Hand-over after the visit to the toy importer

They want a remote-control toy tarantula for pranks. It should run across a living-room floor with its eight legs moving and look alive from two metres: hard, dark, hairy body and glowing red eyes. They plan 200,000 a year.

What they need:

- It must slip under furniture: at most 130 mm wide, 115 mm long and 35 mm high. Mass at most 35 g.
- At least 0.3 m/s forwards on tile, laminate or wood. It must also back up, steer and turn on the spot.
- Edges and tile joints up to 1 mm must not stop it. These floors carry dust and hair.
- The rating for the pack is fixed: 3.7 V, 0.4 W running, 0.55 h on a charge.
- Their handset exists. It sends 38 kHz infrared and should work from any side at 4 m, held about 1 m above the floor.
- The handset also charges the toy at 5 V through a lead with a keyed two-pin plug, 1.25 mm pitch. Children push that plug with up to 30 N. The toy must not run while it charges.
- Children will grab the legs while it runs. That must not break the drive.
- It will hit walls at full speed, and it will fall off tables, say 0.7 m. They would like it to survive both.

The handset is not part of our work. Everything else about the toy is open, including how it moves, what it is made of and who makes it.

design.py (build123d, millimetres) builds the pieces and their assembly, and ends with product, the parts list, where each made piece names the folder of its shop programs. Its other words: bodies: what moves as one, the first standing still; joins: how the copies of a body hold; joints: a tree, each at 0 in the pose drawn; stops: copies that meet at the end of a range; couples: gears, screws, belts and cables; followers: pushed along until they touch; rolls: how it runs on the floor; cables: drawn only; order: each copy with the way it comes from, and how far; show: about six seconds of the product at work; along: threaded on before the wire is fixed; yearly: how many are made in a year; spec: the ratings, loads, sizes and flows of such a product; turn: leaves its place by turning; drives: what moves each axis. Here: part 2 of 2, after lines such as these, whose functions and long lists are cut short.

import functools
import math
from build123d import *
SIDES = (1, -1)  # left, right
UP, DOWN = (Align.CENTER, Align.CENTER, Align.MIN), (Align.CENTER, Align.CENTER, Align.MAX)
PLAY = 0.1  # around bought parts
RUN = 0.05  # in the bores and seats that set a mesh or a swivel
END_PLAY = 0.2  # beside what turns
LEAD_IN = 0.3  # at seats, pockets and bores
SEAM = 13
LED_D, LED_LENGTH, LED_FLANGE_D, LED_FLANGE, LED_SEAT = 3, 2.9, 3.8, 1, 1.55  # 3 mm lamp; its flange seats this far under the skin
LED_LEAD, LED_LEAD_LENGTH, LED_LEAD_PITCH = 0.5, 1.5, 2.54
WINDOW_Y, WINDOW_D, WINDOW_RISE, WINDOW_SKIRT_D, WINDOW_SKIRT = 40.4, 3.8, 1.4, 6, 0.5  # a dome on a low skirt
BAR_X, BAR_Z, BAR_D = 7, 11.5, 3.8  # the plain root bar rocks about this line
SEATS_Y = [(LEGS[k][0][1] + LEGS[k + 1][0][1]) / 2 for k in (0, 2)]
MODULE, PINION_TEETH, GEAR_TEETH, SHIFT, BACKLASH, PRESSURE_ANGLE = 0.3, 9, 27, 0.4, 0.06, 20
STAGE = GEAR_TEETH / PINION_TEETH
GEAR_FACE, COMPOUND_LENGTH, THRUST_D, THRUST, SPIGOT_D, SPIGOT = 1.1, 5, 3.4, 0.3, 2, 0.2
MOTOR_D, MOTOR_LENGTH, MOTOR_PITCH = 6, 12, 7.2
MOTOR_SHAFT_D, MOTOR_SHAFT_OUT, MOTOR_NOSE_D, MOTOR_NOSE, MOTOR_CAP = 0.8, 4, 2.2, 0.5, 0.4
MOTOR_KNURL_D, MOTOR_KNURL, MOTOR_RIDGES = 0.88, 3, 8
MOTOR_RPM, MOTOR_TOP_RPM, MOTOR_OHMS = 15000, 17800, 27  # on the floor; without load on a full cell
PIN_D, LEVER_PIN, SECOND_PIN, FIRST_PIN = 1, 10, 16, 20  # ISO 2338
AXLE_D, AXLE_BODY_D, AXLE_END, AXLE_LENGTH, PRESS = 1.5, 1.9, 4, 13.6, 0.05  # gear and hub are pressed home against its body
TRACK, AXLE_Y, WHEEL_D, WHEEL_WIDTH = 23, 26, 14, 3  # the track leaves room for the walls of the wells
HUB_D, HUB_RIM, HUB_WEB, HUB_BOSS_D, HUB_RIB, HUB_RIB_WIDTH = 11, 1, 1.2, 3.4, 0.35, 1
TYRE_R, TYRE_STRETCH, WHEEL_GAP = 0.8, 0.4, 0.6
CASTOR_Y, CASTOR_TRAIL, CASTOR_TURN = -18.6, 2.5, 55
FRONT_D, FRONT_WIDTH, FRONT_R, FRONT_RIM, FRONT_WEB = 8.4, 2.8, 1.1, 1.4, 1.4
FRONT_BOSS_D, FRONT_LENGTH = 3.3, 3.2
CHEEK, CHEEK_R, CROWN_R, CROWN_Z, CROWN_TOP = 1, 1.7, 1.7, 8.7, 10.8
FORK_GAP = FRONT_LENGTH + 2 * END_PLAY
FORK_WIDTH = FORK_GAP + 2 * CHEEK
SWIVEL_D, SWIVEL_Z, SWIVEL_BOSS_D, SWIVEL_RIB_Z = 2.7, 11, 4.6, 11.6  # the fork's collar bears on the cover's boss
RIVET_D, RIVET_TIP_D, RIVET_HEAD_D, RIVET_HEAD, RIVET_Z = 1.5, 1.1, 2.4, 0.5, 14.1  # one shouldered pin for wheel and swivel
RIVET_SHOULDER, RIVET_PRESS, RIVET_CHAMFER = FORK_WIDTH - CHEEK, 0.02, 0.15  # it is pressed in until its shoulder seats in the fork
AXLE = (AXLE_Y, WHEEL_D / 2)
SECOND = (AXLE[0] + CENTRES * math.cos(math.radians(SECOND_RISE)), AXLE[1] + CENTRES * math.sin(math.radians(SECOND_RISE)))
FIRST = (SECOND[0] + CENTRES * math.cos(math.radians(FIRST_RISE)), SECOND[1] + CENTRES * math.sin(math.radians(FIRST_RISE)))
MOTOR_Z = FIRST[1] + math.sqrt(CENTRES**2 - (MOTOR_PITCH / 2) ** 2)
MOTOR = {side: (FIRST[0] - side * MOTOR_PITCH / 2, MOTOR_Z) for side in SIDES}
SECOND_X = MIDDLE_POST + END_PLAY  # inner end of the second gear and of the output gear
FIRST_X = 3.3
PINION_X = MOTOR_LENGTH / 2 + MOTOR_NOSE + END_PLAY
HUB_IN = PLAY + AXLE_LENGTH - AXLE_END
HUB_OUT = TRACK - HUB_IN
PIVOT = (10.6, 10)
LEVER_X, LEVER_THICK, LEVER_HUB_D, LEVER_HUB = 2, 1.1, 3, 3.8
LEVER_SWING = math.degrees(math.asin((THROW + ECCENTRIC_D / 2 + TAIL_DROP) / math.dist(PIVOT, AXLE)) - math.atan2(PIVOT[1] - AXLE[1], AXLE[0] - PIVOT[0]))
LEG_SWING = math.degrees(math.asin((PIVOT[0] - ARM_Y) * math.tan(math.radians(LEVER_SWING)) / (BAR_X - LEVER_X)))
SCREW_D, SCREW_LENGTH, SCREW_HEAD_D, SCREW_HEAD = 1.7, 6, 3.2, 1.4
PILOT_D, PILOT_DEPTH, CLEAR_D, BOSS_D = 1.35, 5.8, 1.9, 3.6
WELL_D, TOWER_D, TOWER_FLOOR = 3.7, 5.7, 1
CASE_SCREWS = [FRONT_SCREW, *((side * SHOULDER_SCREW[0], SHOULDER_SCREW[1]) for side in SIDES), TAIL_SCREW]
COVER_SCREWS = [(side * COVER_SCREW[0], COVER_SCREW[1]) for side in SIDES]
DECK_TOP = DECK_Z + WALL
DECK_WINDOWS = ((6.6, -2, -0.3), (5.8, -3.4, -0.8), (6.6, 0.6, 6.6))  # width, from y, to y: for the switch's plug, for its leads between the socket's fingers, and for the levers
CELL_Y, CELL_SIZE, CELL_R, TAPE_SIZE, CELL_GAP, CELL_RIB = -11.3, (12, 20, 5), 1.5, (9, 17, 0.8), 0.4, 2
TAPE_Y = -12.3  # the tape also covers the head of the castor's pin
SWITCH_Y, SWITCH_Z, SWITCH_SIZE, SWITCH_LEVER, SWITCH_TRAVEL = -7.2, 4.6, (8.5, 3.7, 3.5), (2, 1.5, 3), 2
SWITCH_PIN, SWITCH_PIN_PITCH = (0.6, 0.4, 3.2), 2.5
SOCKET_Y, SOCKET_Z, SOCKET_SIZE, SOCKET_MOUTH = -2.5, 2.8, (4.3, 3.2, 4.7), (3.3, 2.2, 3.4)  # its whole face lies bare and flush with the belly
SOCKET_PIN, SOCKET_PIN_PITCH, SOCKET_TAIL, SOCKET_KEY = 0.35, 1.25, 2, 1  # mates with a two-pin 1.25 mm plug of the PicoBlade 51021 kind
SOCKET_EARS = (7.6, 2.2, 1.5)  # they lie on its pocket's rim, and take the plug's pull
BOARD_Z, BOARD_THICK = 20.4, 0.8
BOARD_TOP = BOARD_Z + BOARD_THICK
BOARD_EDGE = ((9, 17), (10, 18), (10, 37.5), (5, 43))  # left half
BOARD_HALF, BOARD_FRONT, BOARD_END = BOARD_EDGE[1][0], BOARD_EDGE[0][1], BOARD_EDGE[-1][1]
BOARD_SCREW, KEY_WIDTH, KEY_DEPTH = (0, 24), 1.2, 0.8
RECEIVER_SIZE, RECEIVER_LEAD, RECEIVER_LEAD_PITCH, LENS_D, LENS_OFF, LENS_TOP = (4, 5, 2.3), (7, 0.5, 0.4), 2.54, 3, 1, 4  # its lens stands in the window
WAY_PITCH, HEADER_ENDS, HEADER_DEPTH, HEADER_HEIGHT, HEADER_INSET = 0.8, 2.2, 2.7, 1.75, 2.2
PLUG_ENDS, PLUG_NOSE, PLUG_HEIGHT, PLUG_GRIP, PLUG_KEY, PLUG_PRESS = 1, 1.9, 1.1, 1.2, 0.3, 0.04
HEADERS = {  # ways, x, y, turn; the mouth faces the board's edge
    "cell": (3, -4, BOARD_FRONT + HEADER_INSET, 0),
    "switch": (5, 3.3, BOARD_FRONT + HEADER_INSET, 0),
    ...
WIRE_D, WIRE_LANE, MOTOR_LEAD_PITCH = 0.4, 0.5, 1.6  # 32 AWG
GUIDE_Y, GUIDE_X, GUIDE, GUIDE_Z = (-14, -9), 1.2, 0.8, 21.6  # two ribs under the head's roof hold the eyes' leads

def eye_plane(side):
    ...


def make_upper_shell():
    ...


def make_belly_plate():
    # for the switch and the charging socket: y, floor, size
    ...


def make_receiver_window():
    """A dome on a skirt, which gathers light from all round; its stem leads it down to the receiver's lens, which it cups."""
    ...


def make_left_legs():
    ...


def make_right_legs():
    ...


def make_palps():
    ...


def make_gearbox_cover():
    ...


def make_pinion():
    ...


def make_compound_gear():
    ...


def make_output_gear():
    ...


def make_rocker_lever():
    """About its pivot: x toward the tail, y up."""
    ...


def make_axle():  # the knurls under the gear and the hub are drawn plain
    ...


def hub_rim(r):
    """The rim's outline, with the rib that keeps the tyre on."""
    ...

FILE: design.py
def make_wheel_hub():
    bore, hub, inner, half, web = (AXLE_D - PRESS) / 2, HUB_BOSS_D / 2, HUB_D / 2 - HUB_RIM, WHEEL_WIDTH / 2, HUB_WEB / 2
    low, high, lead = HUB_IN - TRACK / 2, HUB_OUT - TRACK / 2, PLAY
    with BuildPart() as wheel:
        with BuildSketch(Plane.XZ):
            Polygon((bore, low + lead), (bore + lead, low), (hub - PLAY, low), (hub, -web), (inner - PLAY, -web), (inner, -half), *hub_rim(HUB_D / 2), (inner, half), (inner - PLAY, web), (hub, web), (hub - PLAY, high), (bore, high), align=None)
        revolve(axis=Axis.Z)
    return wheel.part


def make_tyre():
    with BuildPart() as tyre:
        with BuildSketch(Plane.XZ) as section:
            Polygon((WHEEL_D / 2, -WHEEL_WIDTH / 2), (WHEEL_D / 2, WHEEL_WIDTH / 2), *hub_rim((HUB_D - TYRE_STRETCH) / 2)[::-1], align=None)
            fillet(section.vertices().group_by(Axis.X)[-1], TYRE_R)
        revolve(axis=Axis.Z)
    return tyre.part


def make_castor_fork():
    """About its swivel, which stands on the floor's origin; the wheel trails along y."""
    with BuildPart() as fork:
        with BuildSketch(Plane.YZ):
            with Locations((CASTOR_TRAIL, FRONT_D / 2)):
                Circle(CHEEK_R)
            with Locations((0, (CROWN_Z + CROWN_TOP) / 2)):
                Rectangle(2 * CROWN_R, CROWN_TOP - CROWN_Z)
            Polygon((-CROWN_R, CROWN_Z), (CASTOR_TRAIL - 0.8 * CHEEK_R, FRONT_D / 2 - 0.6 * CHEEK_R), (CASTOR_TRAIL + 0.96 * CHEEK_R, FRONT_D / 2 + 0.28 * CHEEK_R), (CROWN_R, CROWN_TOP), align=None)
        extrude(amount=FORK_WIDTH / 2, both=True)
        with BuildSketch(Plane.XY.offset(CROWN_TOP)):
            Circle(SWIVEL_D / 2)
        extrude(amount=SWIVEL_Z - CROWN_TOP)
        add([fork_gap(), swivel_hole()], mode=Mode.SUBTRACT)
        with Locations(Plane((-FORK_WIDTH / 2, CASTOR_TRAIL, FRONT_D / 2), z_dir=(-1, 0, 0))):
            Hole((RIVET_TIP_D - RIVET_PRESS) / 2)
            CounterSinkHole((RIVET_D + RUN) / 2, RIVET_D / 2 + END_PLAY, CHEEK + PLAY, counter_sink_angle=90)
    return fork.part


def fork_gap(below=0):
    with BuildPart() as gap:
        with BuildSketch(Plane.XZ) as section:
            with Locations((0, CROWN_Z)):
                Rectangle(FORK_GAP, CROWN_Z + below, align=(Align.CENTER, Align.MAX))
            fillet(section.vertices().group_by(Axis.Y)[-1], CHEEK / 2)
        extrude(amount=FRONT_D, both=True)
    return gap.part


def swivel_hole(above=0):
    r, tip = (RIVET_D - RIVET_PRESS) / 2, (RIVET_TIP_D - RIVET_PRESS) / 2
    step, top = RIVET_Z - RIVET_SHOULDER, SWIVEL_Z + PLAY + above
    with BuildPart() as hole:
        with BuildSketch(Plane.XZ):
            Polygon((0, CROWN_Z), (tip, CROWN_Z), (tip, step), (r, step), (r, SWIVEL_Z - END_PLAY), (r + END_PLAY, SWIVEL_Z), (r + END_PLAY, top), (0, top), align=None)
        revolve(axis=Axis.Z)
    return hole.part


def rivet_profile():
    """The head bears on z = 0, and the shank points down."""
    r, tip = RIVET_D / 2, RIVET_TIP_D / 2
    shank = [(0, -FORK_WIDTH), (tip - RIVET_CHAMFER, -FORK_WIDTH), (tip, RIVET_CHAMFER - FORK_WIDTH), (tip, -RIVET_SHOULDER), (r, -RIVET_SHOULDER), (r, 0)]
    return [*shank, (RIVET_HEAD_D / 2, 0), (RIVET_HEAD_D / 2, RIVET_HEAD), (0, RIVET_HEAD)]


def make_castor_pin():  # the knurl at its tip is drawn plain
    with BuildPart() as pin:
        with BuildSketch(Plane.XZ):
            Polygon(*rivet_profile(), align=None)
        revolve(axis=Axis.Z)
    return pin.part


def make_front_wheel():
    bore, hub, inner = (RIVET_D + PLAY) / 2, FRONT_BOSS_D / 2, FRONT_D / 2 - FRONT_RIM
    upper = [(FRONT_D / 2, FRONT_WIDTH / 2), (inner, FRONT_WIDTH / 2), (inner - PLAY, FRONT_WEB / 2), (hub, FRONT_WEB / 2), (hub - PLAY, FRONT_LENGTH / 2), (bore + END_PLAY, FRONT_LENGTH / 2), (bore, FRONT_LENGTH / 2 - END_PLAY)]
    with BuildPart() as wheel:
        with BuildSketch(Plane.XZ) as section:
            Polygon(*upper, *((r, -z) for r, z in upper[::-1]), align=None)
            fillet(section.vertices().group_by(Axis.X)[-1], FRONT_R)
        revolve(axis=Axis.Z)
    return wheel.part


# ---------------------------------------------------------------- board and bought parts
def board_outline():
    """With a notch for the cover's key."""
    key = (KEY_WIDTH + END_PLAY) / 2
    half = [*BOARD_EDGE, (key, BOARD_END), (key, BOARD_END - KEY_DEPTH)]
    return half + [(-x, y) for x, y in half[::-1]]


def make_board():
    with BuildPart() as board:
        with BuildSketch():
            Polygon(*board_outline(), align=None)
            with Locations(BOARD_SCREW):
                Circle(CLEAR_D / 2, mode=Mode.SUBTRACT)
        extrude(amount=BOARD_THICK)
    return board.part


def make_receiver():
    with BuildPart() as receiver:
        Box(*RECEIVER_SIZE, align=UP)
        with GridLocations(0, RECEIVER_LEAD_PITCH, 1, 2):
            Box(*RECEIVER_LEAD, align=UP)
        with Locations((0, LENS_OFF, 0)):
            Cylinder(LENS_D / 2 - 0.02, LENS_TOP, align=UP)
        fillet(receiver.edges().group_by(Axis.Z)[-1], 0.48 * LENS_D)
    return receiver.part


def plug_nose(ways, press=0):
    """The part of a plug that goes into its socket, with its key; the mouth faces -y."""
    with BuildPart() as nose:
        with BuildSketch(Plane.XZ.offset(HEADER_DEPTH / 2)):
            with Locations((0, HEADER_HEIGHT / 2)):
                Rectangle(ways * WAY_PITCH + PLUG_ENDS + press, PLUG_HEIGHT + press)
                Rectangle(ways * WAY_PITCH + PLUG_ENDS + 2 * PLUG_KEY, PLUG_HEIGHT / 2, align=(Align.CENTER, Align.MIN))
        extrude(amount=-PLUG_NOSE)
    return nose.part


def make_socket(ways):
    with BuildPart() as socket:
        Box(ways * WAY_PITCH + HEADER_ENDS, HEADER_DEPTH, HEADER_HEIGHT, align=UP)
        add(plug_nose(ways), mode=Mode.SUBTRACT)
    return socket.part


def make_plug(ways):
    with BuildPart() as plug:
        with Locations((0, -(HEADER_DEPTH + PLUG_GRIP) / 2, HEADER_HEIGHT / 2)):
            Box(ways * WAY_PITCH + HEADER_ENDS, PLUG_GRIP, PLUG_HEIGHT + PLUG_KEY)
        add(plug_nose(ways, PLUG_PRESS))
    return plug.part


def make_motor_can():
    with BuildPart() as can:
        Cylinder(MOTOR_D / 2, MOTOR_LENGTH, align=DOWN)
        fillet(can.edges().group_by(Axis.Z)[-1], MOTOR_CAP)
        Cylinder(MOTOR_NOSE_D / 2, MOTOR_NOSE, align=UP)
        with Locations((0, 0, -MOTOR_LENGTH)):
            Cylinder(MOTOR_D / 2 - 0.5, MOTOR_CAP, align=UP, mode=Mode.SUBTRACT)
        with Locations((0, 0, MOTOR_NOSE)):
            Hole(MOTOR_SHAFT_D / 2 + 0.03, MOTOR_LENGTH - 1.5)
    return can.part


def make_motor_shaft():
    with BuildPart() as shaft:
        with Locations((0, 0, MOTOR_SHAFT_OUT)):
            Cylinder(MOTOR_SHAFT_D / 2, MOTOR_SHAFT_OUT + MOTOR_LENGTH - 3, align=DOWN)
        chamfer(shaft.edges().group_by(Axis.Z)[-1], 0.1)
        with BuildSketch(Plane.XY.offset(MOTOR_SHAFT_OUT - LEAD_IN)):  # straight knurl under the pinion
            with PolarLocations(MOTOR_KNURL_D / 2 - PLAY, MOTOR_RIDGES):
                RegularPolygon(PLAY, 3)
        extrude(amount=-MOTOR_KNURL)
    return shaft.part


def make_pin(length):
    with BuildPart() as pin:
        Cylinder(PIN_D / 2, length, align=UP)
        chamfer(pin.edges().filter_by(GeomType.CIRCLE), PIN_D / 10)
    return pin.part


def make_screw():
    with BuildPart() as screw:
        with BuildSketch(Plane.XZ) as section:
            Polygon((0, -SCREW_LENGTH), (0.15, -SCREW_LENGTH), (SCREW_D / 2, 0.8 * SCREW_D - SCREW_LENGTH), (SCREW_D / 2, 0), (SCREW_HEAD_D / 2, 0), (SCREW_HEAD_D / 2, SCREW_HEAD), (0, SCREW_HEAD), align=None)
            fillet(section.vertices().group_by(Axis.X)[-1].sort_by(Axis.Y)[-1], 0.4 * SCREW_HEAD)
        revolve(axis=Axis.Z)
        with BuildSketch(Plane.XY.offset(SCREW_HEAD)):  # cross recess
            Rectangle(SCREW_D, SCREW_D / 4)
            Rectangle(SCREW_D / 4, SCREW_D)
        extrude(amount=-SCREW_HEAD / 2, mode=Mode.SUBTRACT)
    return screw.part


def make_eye():
    with BuildPart() as lamp:  # the flange's seat lies on z = 0
        Cylinder(LED_D / 2, LED_LENGTH, align=UP)
        fillet(lamp.edges().group_by(Axis.Z)[-1], 0.48 * LED_D)
        Cylinder(LED_FLANGE_D / 2, LED_FLANGE, align=DOWN)
        with Locations(*[(side * LED_LEAD_PITCH / 2, 0, -LED_FLANGE) for side in SIDES]):
            Box(LED_LEAD, LED_LEAD, LED_LEAD_LENGTH, align=DOWN)
    return lamp.part


def make_cell():
    with BuildPart() as cell:
        Box(*CELL_SIZE, align=UP)
        fillet(cell.edges().filter_by(Axis.Y), CELL_R)
        fillet(cell.faces().filter_by(Axis.Y).edges(), CELL_R / 3)
    return cell.part


def make_foam_tape():
    with BuildPart() as tape:
        Box(*TAPE_SIZE, align=UP)
    return tape.part


def make_switch_body():
    with BuildPart() as body:  # the lever's face lies on z = 0, the lugs point up
        Box(*SWITCH_SIZE, align=UP)
        Box(SWITCH_LEVER[0] + SWITCH_TRAVEL + 0.1, SWITCH_LEVER[1] + 0.1, 1, align=UP, mode=Mode.SUBTRACT)
        with Locations((0, 0, SWITCH_SIZE[2])), GridLocations(SWITCH_PIN_PITCH, 0, 3, 1):
            Box(*SWITCH_PIN, align=UP)
    return body.part


def make_switch_lever():
    with BuildPart() as lever:
        with Locations((0, 0, -SWITCH_LEVER[2])):
            Box(*SWITCH_LEVER[:2], SWITCH_LEVER[2] + 0.95, align=UP)
    return lever.part


def make_charging_socket():
    with BuildPart() as socket:  # its mouth lies on z = 0
        Box(*SOCKET_SIZE, align=UP)
        with Locations((0, 0, SOCKET_SIZE[2])):
            Box(*SOCKET_EARS, align=DOWN)
        Box(*SOCKET_MOUTH, align=UP, mode=Mode.SUBTRACT)
        with Locations((0, SOCKET_MOUTH[1] / 2, 0)):  # keyway
            Box(SOCKET_KEY, 0.5, SOCKET_MOUTH[2], align=UP, mode=Mode.SUBTRACT)
        with Locations((0, 0, 1)), GridLocations(SOCKET_PIN_PITCH, 0, 2, 1):
            Box(SOCKET_PIN, SOCKET_PIN, SOCKET_SIZE[2] + SOCKET_TAIL - 1, align=UP)
    return socket.part


# ---------------------------------------------------------------- places
def on_shaft(shaft, side, x, turn=0):
    """On a cross shaft at x, facing outward; the piece's own x axis points turn degrees up from the tail."""
    return Plane((side * x, *shaft), x_dir=(0, math.cos(math.radians(turn)), math.sin(math.radians(turn))), z_dir=(side, 0, 0)).location


def meshed(gear, turn, pinion):
    """How far the pinion on one shaft is turned, if the gear on the other is turned so far."""
    line = math.degrees(math.atan2(pinion[1] - gear[1], pinion[0] - gear[0]))
    return line + 180 + 180 / PINION_TEETH - STAGE * (turn - line)


OUTPUT_TURN = -90  # eccentric down, legs down
SECOND_TURN = meshed(AXLE, OUTPUT_TURN, SECOND)
FIRST_TURN = meshed(SECOND, SECOND_TURN, FIRST)
CELL_Z = DECK_TOP + TAPE_SIZE[2]
CASTOR = Location((0, CASTOR_Y, 0), (0, 0, -CASTOR_TURN))
FRONT_AXLE = Plane(CASTOR * on_shaft((CASTOR_TRAIL, FRONT_D / 2), 1, 0))


def eye_place(side):
    plane = eye_plane(side)
    return Plane(plane.offset(-LED_SEAT).origin, x_dir=plane.z_dir.cross(Vector(0, 0, 1)).cross(plane.z_dir), z_dir=plane.z_dir).location


def header_place(name):
    _, x, y, turn = HEADERS[name]
    return Location((x, y, BOARD_TOP), (0, 0, turn))


# ---------------------------------------------------------------- wiring
def plug_way(name, number):
    """Where a lead enters a plug, and in which direction; the first way is 1."""
    place = Plane(header_place(name))
    return place.from_local_coords(((number - (HEADERS[name][0] + 1) / 2) * WAY_PITCH, -HEADER_DEPTH / 2 - PLUG_GRIP, HEADER_HEIGHT / 2)), place.y_dir


def wire(colour, leaves, points, plug, number):
    """A lead that leaves its terminal in the given direction, and runs through points to one way of a plug."""
    end, enters = plug_way(plug, number)
    points = [*map(Vector, points), end]
    ways = [Vector(leaves), *((c - b).normalized() + (b - a).normalized() for a, b, c in zip(points, points[1:], points[2:])), enters]
    return {"d": WIRE_D, "finish": f"{colour} pvc", "through": [["body", list(point), list(way.normalized())] for point, way in zip(points, ways)]}


def through_waist(x, plug, number):
    """Along the cover through the waist, in the lane at x, and up to a plug at the board's front edge."""
    end = plug_way(plug, number)[0]
    return [(x, 6, DECK_TOP + 0.9), (x, 9, DECK_TOP + 1.3), ((x + 2 * end.X) / 3, 12.3, BOARD_Z - 0.6)]


def wiring():
    cell_front, cell_back, cell_top = CELL_Y - CELL_SIZE[1] / 2, CELL_Y + CELL_SIZE[1] / 2, CELL_Z + CELL_SIZE[2]
    lug_z, tail_z = SWITCH_Z + SWITCH_SIZE[2] + SWITCH_PIN[2] - 0.4, SOCKET_Z + SOCKET_SIZE[2] + SOCKET_TAIL
    window_y = DECK_WINDOWS[0][2] - 1
    wires = []
    # Eyes: under the head's roof, and in a loop over the board that lets the shell be lifted 45 mm and turned over
    for number, (side, pole) in enumerate(((-1, -1), (-1, 1), (1, 1), (1, -1)), 1):
        place, x = Plane(eye_place(side)), (number - 2.5) * WIRE_LANE
        lead, end = place.from_local_coords((pole * LED_LEAD_PITCH / 2, 0, -LED_FLANGE - LED_LEAD_LENGTH)), plug_way("eye", number)[0]
        head = [lead, (2.5 * x, cell_front - 1.6, cell_top + 0.5), (x, GUIDE_Y[0] - 3, GUIDE_Z + 0.8), (x, GUIDE_Y[1], GUIDE_Z + 0.6), (x, cell_back, cell_top + 0.5), (x, 7.3, 17.3), (x, 11, 21.3)]
        loop = [(x + 1, BOARD_FRONT, 25), (x + 3, 27, 26.3), (-2, 33 + x, 26), (-8.5, 31.5 + x, 24), (end.X - 1.2 - x / 2, end.Y + 2, end.Z)]
        wires.append(wire("red" if pole > 0 else "black", (-side * 0.5, 1, 0), head + loop, "eye", number))
    # Motors: out under the board and round its edge
    for hand, side in zip(("left", "right"), SIDES):
        for number, colour in enumerate(("red", "blue"), 1):
            end = plug_way(f"{hand} motor", number)[0]
            y = MOTOR[side][0] + math.copysign(MOTOR_LEAD_PITCH / 2, end.Y - HEADERS[f"{hand} motor"][2])
            points = [(-side * (MOTOR_LENGTH / 2 - MOTOR_CAP), y, MOTOR_Z + 1.4), (-side * (BOARD_HALF - 0.5), (y + 2 * end.Y) / 3, BOARD_Z - 1.7), (end.X - side * 1.5, end.Y, BOARD_Z + 0.2)]
            wires.append(wire(colour, (-side, 0, 0), points, f"{hand} motor", number))
    # Cell: its poles take the outer ways of three
    for number, colour, x in ((1, "black", -3.4), (3, "red", -2.6)):
        wires.append(wire(colour, (0, 1, 0), [(x, cell_back, CELL_Z + CELL_SIZE[2] / 2), *through_waist(x, "cell", number)], "cell", number))
    # Switch and charging socket: one harness, up through the cover's front window
    for number, colour, lug, x in ((1, "yellow", -1, -2), (4, "white", 0, 1.7), (5, "orange", 1, 2.5)):
        points = [(lug * SWITCH_PIN_PITCH, SWITCH_Y + SWITCH_PIN[1] / 2, lug_z), (x, SOCKET_Y - 1.8, lug_z), (x, window_y, DECK_TOP - 0.6), (x, window_y + 2, DECK_TOP + 1.2)]
        wires.append(wire(colour, (0.6 * (lug == 0), 1, 0), [*points, *through_waist((number - 1) * WIRE_LANE, "switch", number)], "switch", number))
    for number, colour, side in ((2, "black", -1), (3, "red", 1)):
        x = side * SOCKET_PIN_PITCH / 2
        points = [(x, SOCKET_Y, tail_z), (x, window_y, DECK_TOP - 0.6), (x, window_y + 2, DECK_TOP + 1.2)]
        wires.append(wire(colour, (0, 0, 1), [*points, *through_waist((number - 1) * WIRE_LANE, "switch", number)], "switch", number))
    return wires


if __name__ == "__main__":
    compound_gear, output_gear, pinion, lever = make_compound_gear(), make_output_gear(), make_pinion(), make_rocker_lever()
    axle, hub, tyre, can, shaft = make_axle(), make_wheel_hub(), make_tyre(), make_motor_can(), make_motor_shaft()
    screw, eye, castor_pin = make_screw(), make_eye(), make_castor_pin()
    assembly = Compound(children=[
        Location((0, 0, 0)) * make_belly_plate(),  # Belly plate-1
        Location((0, 0, 0)) * make_upper_shell(),  # Upper shell-1
        Location((0, 0, 0)) * make_receiver_window(),  # Receiver window-1
        *[eye_place(side) * eye for side in SIDES],  # Eye
        Location((0, 0, 0)) * make_palps(),  # Palps-1
        Location((0, 0, 0)) * make_left_legs(),  # Left legs-1
        Location((0, 0, 0)) * make_right_legs(),  # Right legs-1
        Location((0, 0, 0)) * make_gearbox_cover(),  # Gearbox cover-1
        *[on_shaft(MOTOR[side], side, MOTOR_LENGTH / 2) * can for side in SIDES],  # Motor
        *[on_shaft(MOTOR[side], side, MOTOR_LENGTH / 2) * shaft for side in SIDES],  # Motor shaft
        *[on_shaft(MOTOR[side], side, PINION_X, meshed(FIRST, FIRST_TURN, MOTOR[side])) * pinion for side in SIDES],  # Pinion
        *[on_shaft(at, side, x, turn) * compound_gear for at, x, turn in ((FIRST, FIRST_X, FIRST_TURN), (SECOND, SECOND_X, SECOND_TURN)) for side in SIDES],  # Compound gear
        *[on_shaft(AXLE, side, SECOND_X, OUTPUT_TURN) * output_gear for side in SIDES],  # Output gear
        *[on_shaft(AXLE, side, PLAY) * axle for side in SIDES],  # Axle
        *[on_shaft(AXLE, side, TRACK / 2) * hub for side in SIDES],  # Wheel hub
        *[on_shaft(AXLE, side, TRACK / 2) * tyre for side in SIDES],  # Tyre
        *[on_shaft(PIVOT, 1, side * LEVER_X) * lever for side in SIDES],  # Rocker lever
        CASTOR * make_castor_fork(),  # Castor fork-1
        FRONT_AXLE.location * make_front_wheel(),  # Front wheel-1
        *[place * castor_pin for place in (CASTOR * on_shaft((CASTOR_TRAIL, FRONT_D / 2), -1, FORK_WIDTH / 2), Location((0, CASTOR_Y, RIVET_Z)))],  # Castor pin
        on_shaft(PIVOT, 1, -LEVER_PIN / 2) * make_pin(LEVER_PIN),  # Lever pin-1
        on_shaft(FIRST, 1, -FIRST_PIN / 2) * make_pin(FIRST_PIN),  # First gear pin-1
        on_shaft(SECOND, 1, -SECOND_PIN / 2) * make_pin(SECOND_PIN),  # Second gear pin-1
        Location((0, 0, BOARD_Z)) * make_board(),  # Board-1
        Location((0, WINDOW_Y - LENS_OFF, BOARD_TOP)) * make_receiver(),  # Receiver-1
        header_place("cell") * make_socket(HEADERS["cell"][0]),  # Cell socket-1
        header_place("cell") * make_plug(HEADERS["cell"][0]),  # Cell plug-1
        header_place("switch") * make_socket(HEADERS["switch"][0]),  # Switch socket-1
        header_place("switch") * make_plug(HEADERS["switch"][0]),  # Switch plug-1
        header_place("eye") * make_socket(HEADERS["eye"][0]),  # Eye socket-1
        header_place("eye") * make_plug(HEADERS["eye"][0]),  # Eye plug-1
        *[header_place(name) * make_socket(HEADERS[name][0]) for name in ("left motor", "right motor")],  # Motor socket
        *[header_place(name) * make_plug(HEADERS[name][0]) for name in ("left motor", "right motor")],  # Motor plug
        Location((0, TAPE_Y, DECK_TOP)) * make_foam_tape(),  # Foam tape-1
        Location((0, CELL_Y, CELL_Z)) * make_cell(),  # Cell-1
        Location((0, SWITCH_Y, SWITCH_Z)) * make_switch_body(),  # Switch-1
        Location((-SWITCH_TRAVEL / 2, SWITCH_Y, SWITCH_Z)) * make_switch_lever(),  # Switch lever-1
        Location((0, SOCKET_Y, SOCKET_Z)) * make_charging_socket(),  # Charging socket-1
        *[Location((*at, SEAM - TOWER_FLOOR), (180, 0, 0)) * screw for at in CASE_SCREWS],  # Screw
        *[Location((*at, DECK_TOP)) * screw for at in COVER_SCREWS],  # Screw
        Location((*BOARD_SCREW, BOARD_TOP)) * screw,  # Screw-7
    ])

BROWN, WHITE, BLACK = "#3b2c27 plastic", "#ecebe4 plastic", "#111114 plastic"
MOTOR_NAME = f"coreless motor 6 x 12, knurled shaft 0.8, 3.7 V 0.3 W, {MOTOR_OHMS} ohm, {MOTOR_RPM} rpm under load, {MOTOR_TOP_RPM} rpm without load at 4.2 V"
SWITCH_NAME = "slide switch SPDT, 8.5 x 3.7, 2 mm travel, lever 3, 0.5 A"
HANDS = (("left", 1, 1), ("right", -1, 2))  # name, side, number of its copies
CONNECTORS = {"cell": "Cell {}-1", "switch": "Switch {}-1", "eye": "Eye {}-1", "left motor": "Motor {}-1", "right motor": "Motor {}-2"}  # their sockets and plugs


def hinge(name, shaft, x, **more):
    return {"name": name, "type": "hinge", "on": "body", "moves": name, "at": [x, *shaft], "axis": [1, 0, 0], **more}


def plug_in(name):
    return {"put": [CONNECTORS[name].format("plug")], "from": list(-Plane(header_place(name)).y_dir), "travel": PLUG_NOSE + 0.5}


product = {
    "name": "Remote-controlled toy tarantula",
    "yearly": 200000,
    "pieces": {
        "Belly plate": {"folder": "belly_plate", "material": "ABS", "finish": BROWN},
        "Upper shell": {"folder": "upper_shell", "material": "ABS", "finish": BROWN},
        "Palps": {"folder": "palps", "material": "ABS", "finish": BROWN},
        "Left legs": {"folder": "left_legs", "material": "polyester elastomer (TPC-ET)", "finish": BROWN},  # 72 Shore D; it folds in a fall that would snap ABS
        "Right legs": {"folder": "right_legs", "material": "polyester elastomer (TPC-ET)", "finish": BROWN},
        "Receiver window": {"folder": "receiver_window", "material": "PC", "finish": BLACK},  # dyed to pass infrared only, and frosted to scatter it
        "Gearbox cover": {"folder": "gearbox_cover", "material": "ABS", "finish": BLACK},
        "Pinion": {"folder": "pinion", "material": "acetal (POM)", "finish": WHITE},

        "Compound gear": {"folder": "compound_gear", "material": "PA6", "finish": WHITE},
        "Output gear": {"folder": "output_gear", "material": "acetal (POM)", "finish": WHITE},
        "Rocker lever": {"folder": "rocker_lever", "material": "PA6", "finish": WHITE},
        "Axle": {"folder": "axle", "material": "cold-heading steel C10C", "finish": "steel"},
        "Wheel hub": {"folder": "wheel_hub", "material": "acetal (POM)", "finish": BLACK},
        "Tyre": {"folder": "tyre", "material": "rubber NR", "finish": "black rubber"},
        "Front wheel": {"folder": "front_wheel", "material": "acetal (POM)", "finish": BLACK},
        "Castor fork": {"folder": "castor_fork", "material": "acetal (POM)", "finish": BLACK},
        "Castor pin": {"folder": "castor_pin", "material": "cold-heading steel C10C", "finish": "blackened steel"},
        "Board": {"folder": "board", "material": "FR4", "finish": "green"},
        "Motor": {"bought": MOTOR_NAME, "material": "steel, nickel plated", "finish": "nickel", "grams": 1.33},
        "Motor shaft": {"bought": MOTOR_NAME, "material": "stainless steel", "finish": "steel", "grams": 0.07},
        "Eye": {"bought": "LED 3 mm, short dome, red, 2 V 20 mA", "material": "epoxy", "finish": "#ff1a14 plastic", "grams": 0.08},
        "Cell": {"bought": "lithium polymer pouch cell 501218, 3.7 V, 70 mAh, 15 C, 20 long with its protection board and thermistor", "material": "foil pouch, lithium polymer", "finish": "silver foil", "grams": 2.2},
        "Foam tape": {"bought": "double-sided foam tape 9 x 17 x 0.8", "material": "foam", "finish": "white foam", "grams": 0.02},
        "Switch": {"bought": SWITCH_NAME, "material": "zinc steel", "finish": "zinc steel", "grams": 0.24},
        "Switch lever": {"bought": SWITCH_NAME, "material": "pom", "finish": BLACK, "grams": 0.04},
        "Charging socket": {"bought": "keyed two-pin socket with mounting ears, 1.25 mm pitch, 1 A", "material": "PA6", "finish": WHITE, "grams": 0.08},
        "Receiver": {"bought": "infrared receiver IRM-H638T, 38 kHz, 2.7 to 5.5 V, lens on top", "material": "epoxy", "finish": BLACK, "grams": 0.1},
        **{
            copy.format(part).rpartition("-")[0]: {"bought": f"keyed {part} JST SUR, {HEADERS[name][0]} ways, 0.8 mm pitch, 0.5 A", "material": "PA6", "finish": WHITE, "grams": 0.03}
            for name, copy in CONNECTORS.items()
            for part in ("socket", "plug")
        },
        "Lever pin": {"bought": f"ISO2338 {PIN_D}x{LEVER_PIN}"},
        "First gear pin": {"bought": f"ISO2338 {PIN_D}x{FIRST_PIN}"},
        "Second gear pin": {"bought": f"ISO2338 {PIN_D}x{SECOND_PIN}"},
        "Screw": {"bought": f"TAPPING {SCREW_D}x{SCREW_LENGTH}"},
    },
    "bodies": {
        "body": ["Belly plate-1"],
        **{f"{hand} wheel": [f"Axle-{n}", f"Output gear-{n}", f"Wheel hub-{n}", f"Tyre-{n}"] for hand, _, n in HANDS},
        **{f"{hand} second gear": [f"Compound gear-{n + 2}"] for hand, _, n in HANDS},
        **{f"{hand} first gear": [f"Compound gear-{n}"] for hand, _, n in HANDS},
        **{f"{hand} rotor": [f"Motor shaft-{n}", f"Pinion-{n}"] for hand, _, n in HANDS},
        **{f"{hand} lever": [f"Rocker lever-{n}"] for hand, _, n in HANDS},
        **{f"{hand} legs": [f"{hand.title()} legs-1"] for hand, _, n in HANDS},
        "castor": ["Castor fork-1", "Castor pin-1", "Castor pin-2"],
        "front wheel": ["Front wheel-1"],
        "switch": ["Switch lever-1"],
    },
    "joins": [
        *([f"{a}-{n}", f"{b}-{n}", "press"] for a, b in (("Axle", "Output gear"), ("Axle", "Wheel hub"), ("Motor shaft", "Pinion")) for n in (1, 2)),  # on knurls
        *([f"Castor pin-{n}", "Castor fork-1", "press"] for n in (1, 2)),  # on knurls
        *([f"Wheel hub-{n}", f"Tyre-{n}", "press"] for n in (1, 2)),  # the tyre is stretched over the hub's rib
        *([f"Motor-{n}", "Gearbox cover-1", "glue"] for n in (1, 2)),
        *([copy, "Upper shell-1", "glue"] for copy in ("Eye-1", "Eye-2", "Receiver window-1")),
        *(["Foam tape-1", copy, "glue"] for copy in ("Gearbox cover-1", "Cell-1")),  # the tape is self-adhesive
        *([copy, "Board-1", "solder"] for copy in ("Receiver-1", *(copy.format("socket") for copy in CONNECTORS.values()))),
        *([copy.format("plug"), copy.format("socket"), "press"] for copy in CONNECTORS.values()),  # a friction lock
    ],
    "joints": [
        *(hinge(f"{hand} wheel", AXLE, side * TRACK / 2) for hand, side, _ in HANDS),
        {"name": "castor", "type": "hinge", "on": "body", "moves": "castor", "at": [0, CASTOR_Y, SWIVEL_Z], "axis": [0, 0, 1]},  # greased
        {"name": "front wheel", "type": "hinge", "on": "castor", "moves": "front wheel", "at": list(FRONT_AXLE.origin), "axis": list(FRONT_AXLE.z_dir)},
        *({"name": f"{hand} legs", "type": "hinge", "on": "body", "moves": f"{hand} legs", "at": [side * BAR_X, sum(SEATS_Y) / 2, BAR_Z], "axis": [0, -side, 0], "range": [0, LEG_SWING]} for hand, side, _ in HANDS),  # the cam's stroke; a hand can move them on to the notches' edges
        *(hinge(f"{hand} lever", PIVOT, side * LEVER_X, range=[0, LEVER_SWING]) for hand, side, _ in HANDS),
        *(hinge(f"{hand} second gear", SECOND, side * (SECOND_X + COMPOUND_LENGTH / 2)) for hand, side, _ in HANDS),
        *(hinge(f"{hand} first gear", FIRST, side * (FIRST_X + COMPOUND_LENGTH / 2)) for hand, side, _ in HANDS),
        *(hinge(f"{hand} rotor", MOTOR[side], side * MOTOR_LENGTH / 2) for hand, side, _ in HANDS),
        {"name": "switch", "type": "slide", "on": "body", "moves": "switch", "at": [0, SWITCH_Y, SWITCH_Z], "axis": [1, 0, 0], "range": [0, SWITCH_TRAVEL]},
    ],
    "stops": [{"joint": "switch", "at": at, "between": ["Switch lever-1", "Switch-1"]} for at in (0, SWITCH_TRAVEL)],
    "couples": [
        couple
        for hand, _, n in HANDS
        for couple in (
            {"follows": f"{hand} second gear", "drive": f"{hand} wheel", "ratio": -STAGE, "between": [f"Compound gear-{n + 2}", f"Output gear-{n}"]},
            {"follows": f"{hand} first gear", "drive": f"{hand} second gear", "ratio": -STAGE, "between": [f"Compound gear-{n}", f"Compound gear-{n + 2}"]},
            {"follows": f"{hand} rotor", "drive": f"{hand} first gear", "ratio": -STAGE, "between": [f"Pinion-{n}", f"Compound gear-{n}"]},
        )
    ],
    "followers": [
        {"joint": f"{hand} {joint}", "between": between, "toward": -1}
        for hand, _, n in HANDS
        for joint, between in (("lever", [f"Rocker lever-{n}", f"Output gear-{n}"]), ("legs", [f"{hand.title()} legs-1", f"Rocker lever-{n}"]))
    ],
    "drives": [{"joint": f"{hand} wheel", "by": [f"Motor-{n}", f"Motor shaft-{n}"], "rated": 0.0015, "peak": 0.006, "speed": round(MOTOR_RPM * 6 / STAGE**3), "brake": False} for hand, _, n in HANDS],
    "rolls": {"along": [0, -1, 0], "wheels": [["left wheel", "Tyre-1"], ["right wheel", "Tyre-2"], ["front wheel", "Front wheel-1"]]},
    # One rail: the cell, 3.7 V (4.2 V full), 0.1 A running, 0.32 A with both motors stalled on a full cell, on 32 AWG leads to the three-way plug J1. Its protection board is the fuse.
    # The switch (0.5 A) joins the cell either to the bridges and the controller or to the charger U3 (67 mA, from 5 V at the charging socket); off, it cuts both drives. Both share the five-way plug J2.
    # Left motor: bridge Q1 to Q4, shunt R5, plug J4. Right motor: bridge Q5 to Q8, shunt R6, plug J5. A stalled motor draws 0.15 A; each bridge bears 0.46 A, each plug 0.5 A.
    # The controller U1 reads the shunts and cuts a motor that draws over 0.09 A for a second. It reverses at half speed, as the castor then trails the driven wheels.
    # Eyes: 8 mA each through 220 ohms, on the four-way plug J3. The 38 kHz receiver U2 stands on the board with its lens in the window, and feeds U1.
    # Each harness comes with its plug; nothing is soldered in the toy.
    "cables": wiring(),
    "order": [
        {"put": ["Belly plate-1"]},
        {"put": ["Switch-1", "Switch lever-1"], "from": [0, 0, 1], "travel": 20},
        {"put": ["Charging socket-1"], "from": [0, 0, 1], "travel": 20},
        *(
            {"group": f"{hand} wheel", "steps": [
                {"put": [f"Wheel hub-{n}"]},
                {"put": [f"Tyre-{n}"], "from": [side, 0, 0], "travel": 8},
                {"put": [f"Axle-{n}"], "from": [-side, 0, 0], "travel": 8},
                {"put": [f"Output gear-{n}"], "from": [-side, 0, 0], "travel": 6},
            ]}
            for hand, side, n in HANDS
        ),
        *(
            {"group": f"{name} gears", "steps": [
                {"put": [f"{name} gear pin-1"]},
                {"put": [f"Compound gear-{n}"], "from": [1, 0, 0], "travel": 10},
                {"put": [f"Compound gear-{n + 1}"], "from": [-1, 0, 0], "travel": 10},
            ]}
            for name, n in (("Second", 3), ("First", 1))
        ),
        # the belly plate carries the train: each shaft goes down alone into its own seats, and the second gears roll into mesh as they do
        *({"put": [f"@{hand} wheel"], "from": [0, 0, 1], "travel": 20} for hand, _, _ in HANDS),
        {"put": ["@Second gears"], "turn": {"at": [0, SECOND[0] - MODULE * PINION_TEETH / 2, SECOND[1]], "axis": [1, 0, 0], "angle": 360 / PINION_TEETH}, "path": [[0, 0.7, 0.3], [0, 0, 20]]},
        {"put": ["@First gears"], "from": [0, 0, 1], "travel": 20},
        {"put": ["Left legs-1", "Right legs-1"], "from": [0, 0, 1], "travel": 20},
        {"group": "levers", "steps": [{"put": ["Lever pin-1"]}, {"put": ["Rocker lever-1"], "from": [1, 0, 0], "travel": 8}, {"put": ["Rocker lever-2"], "from": [-1, 0, 0], "travel": 8}]},
        {"put": ["@levers"], "from": [0, 0, 1], "travel": 20},
        {"put": ["Gearbox cover-1"], "from": [0, 0, 1], "travel": 20},
        {"put": ["Screw-5", "Screw-6"], "from": [0, 0, 1], "travel": 12},
        *({"group": f"{hand} motor", "steps": [{"put": [f"Motor-{n}", f"Motor shaft-{n}"]}, {"put": [f"Pinion-{n}"], "from": [side, 0, 0], "travel": 6}]} for hand, side, n in HANDS),
        *({"put": [f"@{hand} motor"], "from": [0, 0, 1], "travel": 12} for hand, _, _ in HANDS),
        {"group": "castor", "steps": [
            {"put": ["Castor fork-1"]},
            {"put": ["Front wheel-1"], "from": [0, 0, -1], "travel": 10},
            {"put": ["Castor pin-1"], "from": list(-FRONT_AXLE.z_dir), "travel": 8},
        ]},
        {"put": ["@castor"], "from": [0, 0, -1], "travel": 15},
        {"put": ["Castor pin-2"], "from": [0, 0, 1], "travel": 10},
        {"group": "board", "steps": [{"put": ["Board-1"]}, {"put": ["Receiver-1", *(copy.format("socket") for copy in CONNECTORS.values())], "from": [0, 0, 1], "travel": 6}]},
        {"put": ["@board"], "from": [0, 0, 1], "travel": 10},
        {"put": ["Screw-7"], "from": [0, 0, 1], "travel": 10},
        *map(plug_in, ("left motor", "right motor", "switch")),
        {"put": ["Foam tape-1"], "from": [0, 0, 1], "travel": 15},
        {"put": ["Cell-1"], "from": [0, 0, 1], "travel": 15},
        {"put": ["Palps-1"], "from": [0, 0, 1], "travel": 15},
        {"group": "shell", "steps": [
            {"put": ["Upper shell-1"]},
            *({"put": [f"Eye-{n}"], "path": [list(eye_plane(side).z_dir * -3), [0, 2, 0], [0, 0, -12]]} for _, side, n in HANDS),
            {"put": ["Receiver window-1"], "from": [0, 0, 1], "travel": 8},
        ]},
        *map(plug_in, ("eye", "cell")),
        {"put": ["@shell"], "from": [0, 0, 1], "travel": 25},
        {"put": [f"Screw-{n}" for n in (1, 2, 3, 4)], "from": [0, 0, -1], "travel": 18},
    ],
    "show": [
        {"move": {"switch": SWITCH_TRAVEL}, "seconds": 0.5},
        {"light": True, "seconds": 0.5},
        {"move": {"roll": 2 * CASTOR_TRAIL, "castor": CASTOR_TURN}, "seconds": 0.3},
        {"move": {"roll": 4 * math.pi * WHEEL_D}, "seconds": 2.5, "steady": True},
        {"move": {"roll": 3.5 * math.pi * WHEEL_D, "castor": CASTOR_TURN - 180}, "seconds": 0.6},
        {"move": {"roll": math.pi * WHEEL_D}, "seconds": 1.6, "steady": True},
    ],
    "spec": {"size": [116, 101, 30], "grams": 31, "volts": 3.7, "watts": 0.4, "run_hours": 0.55},
}
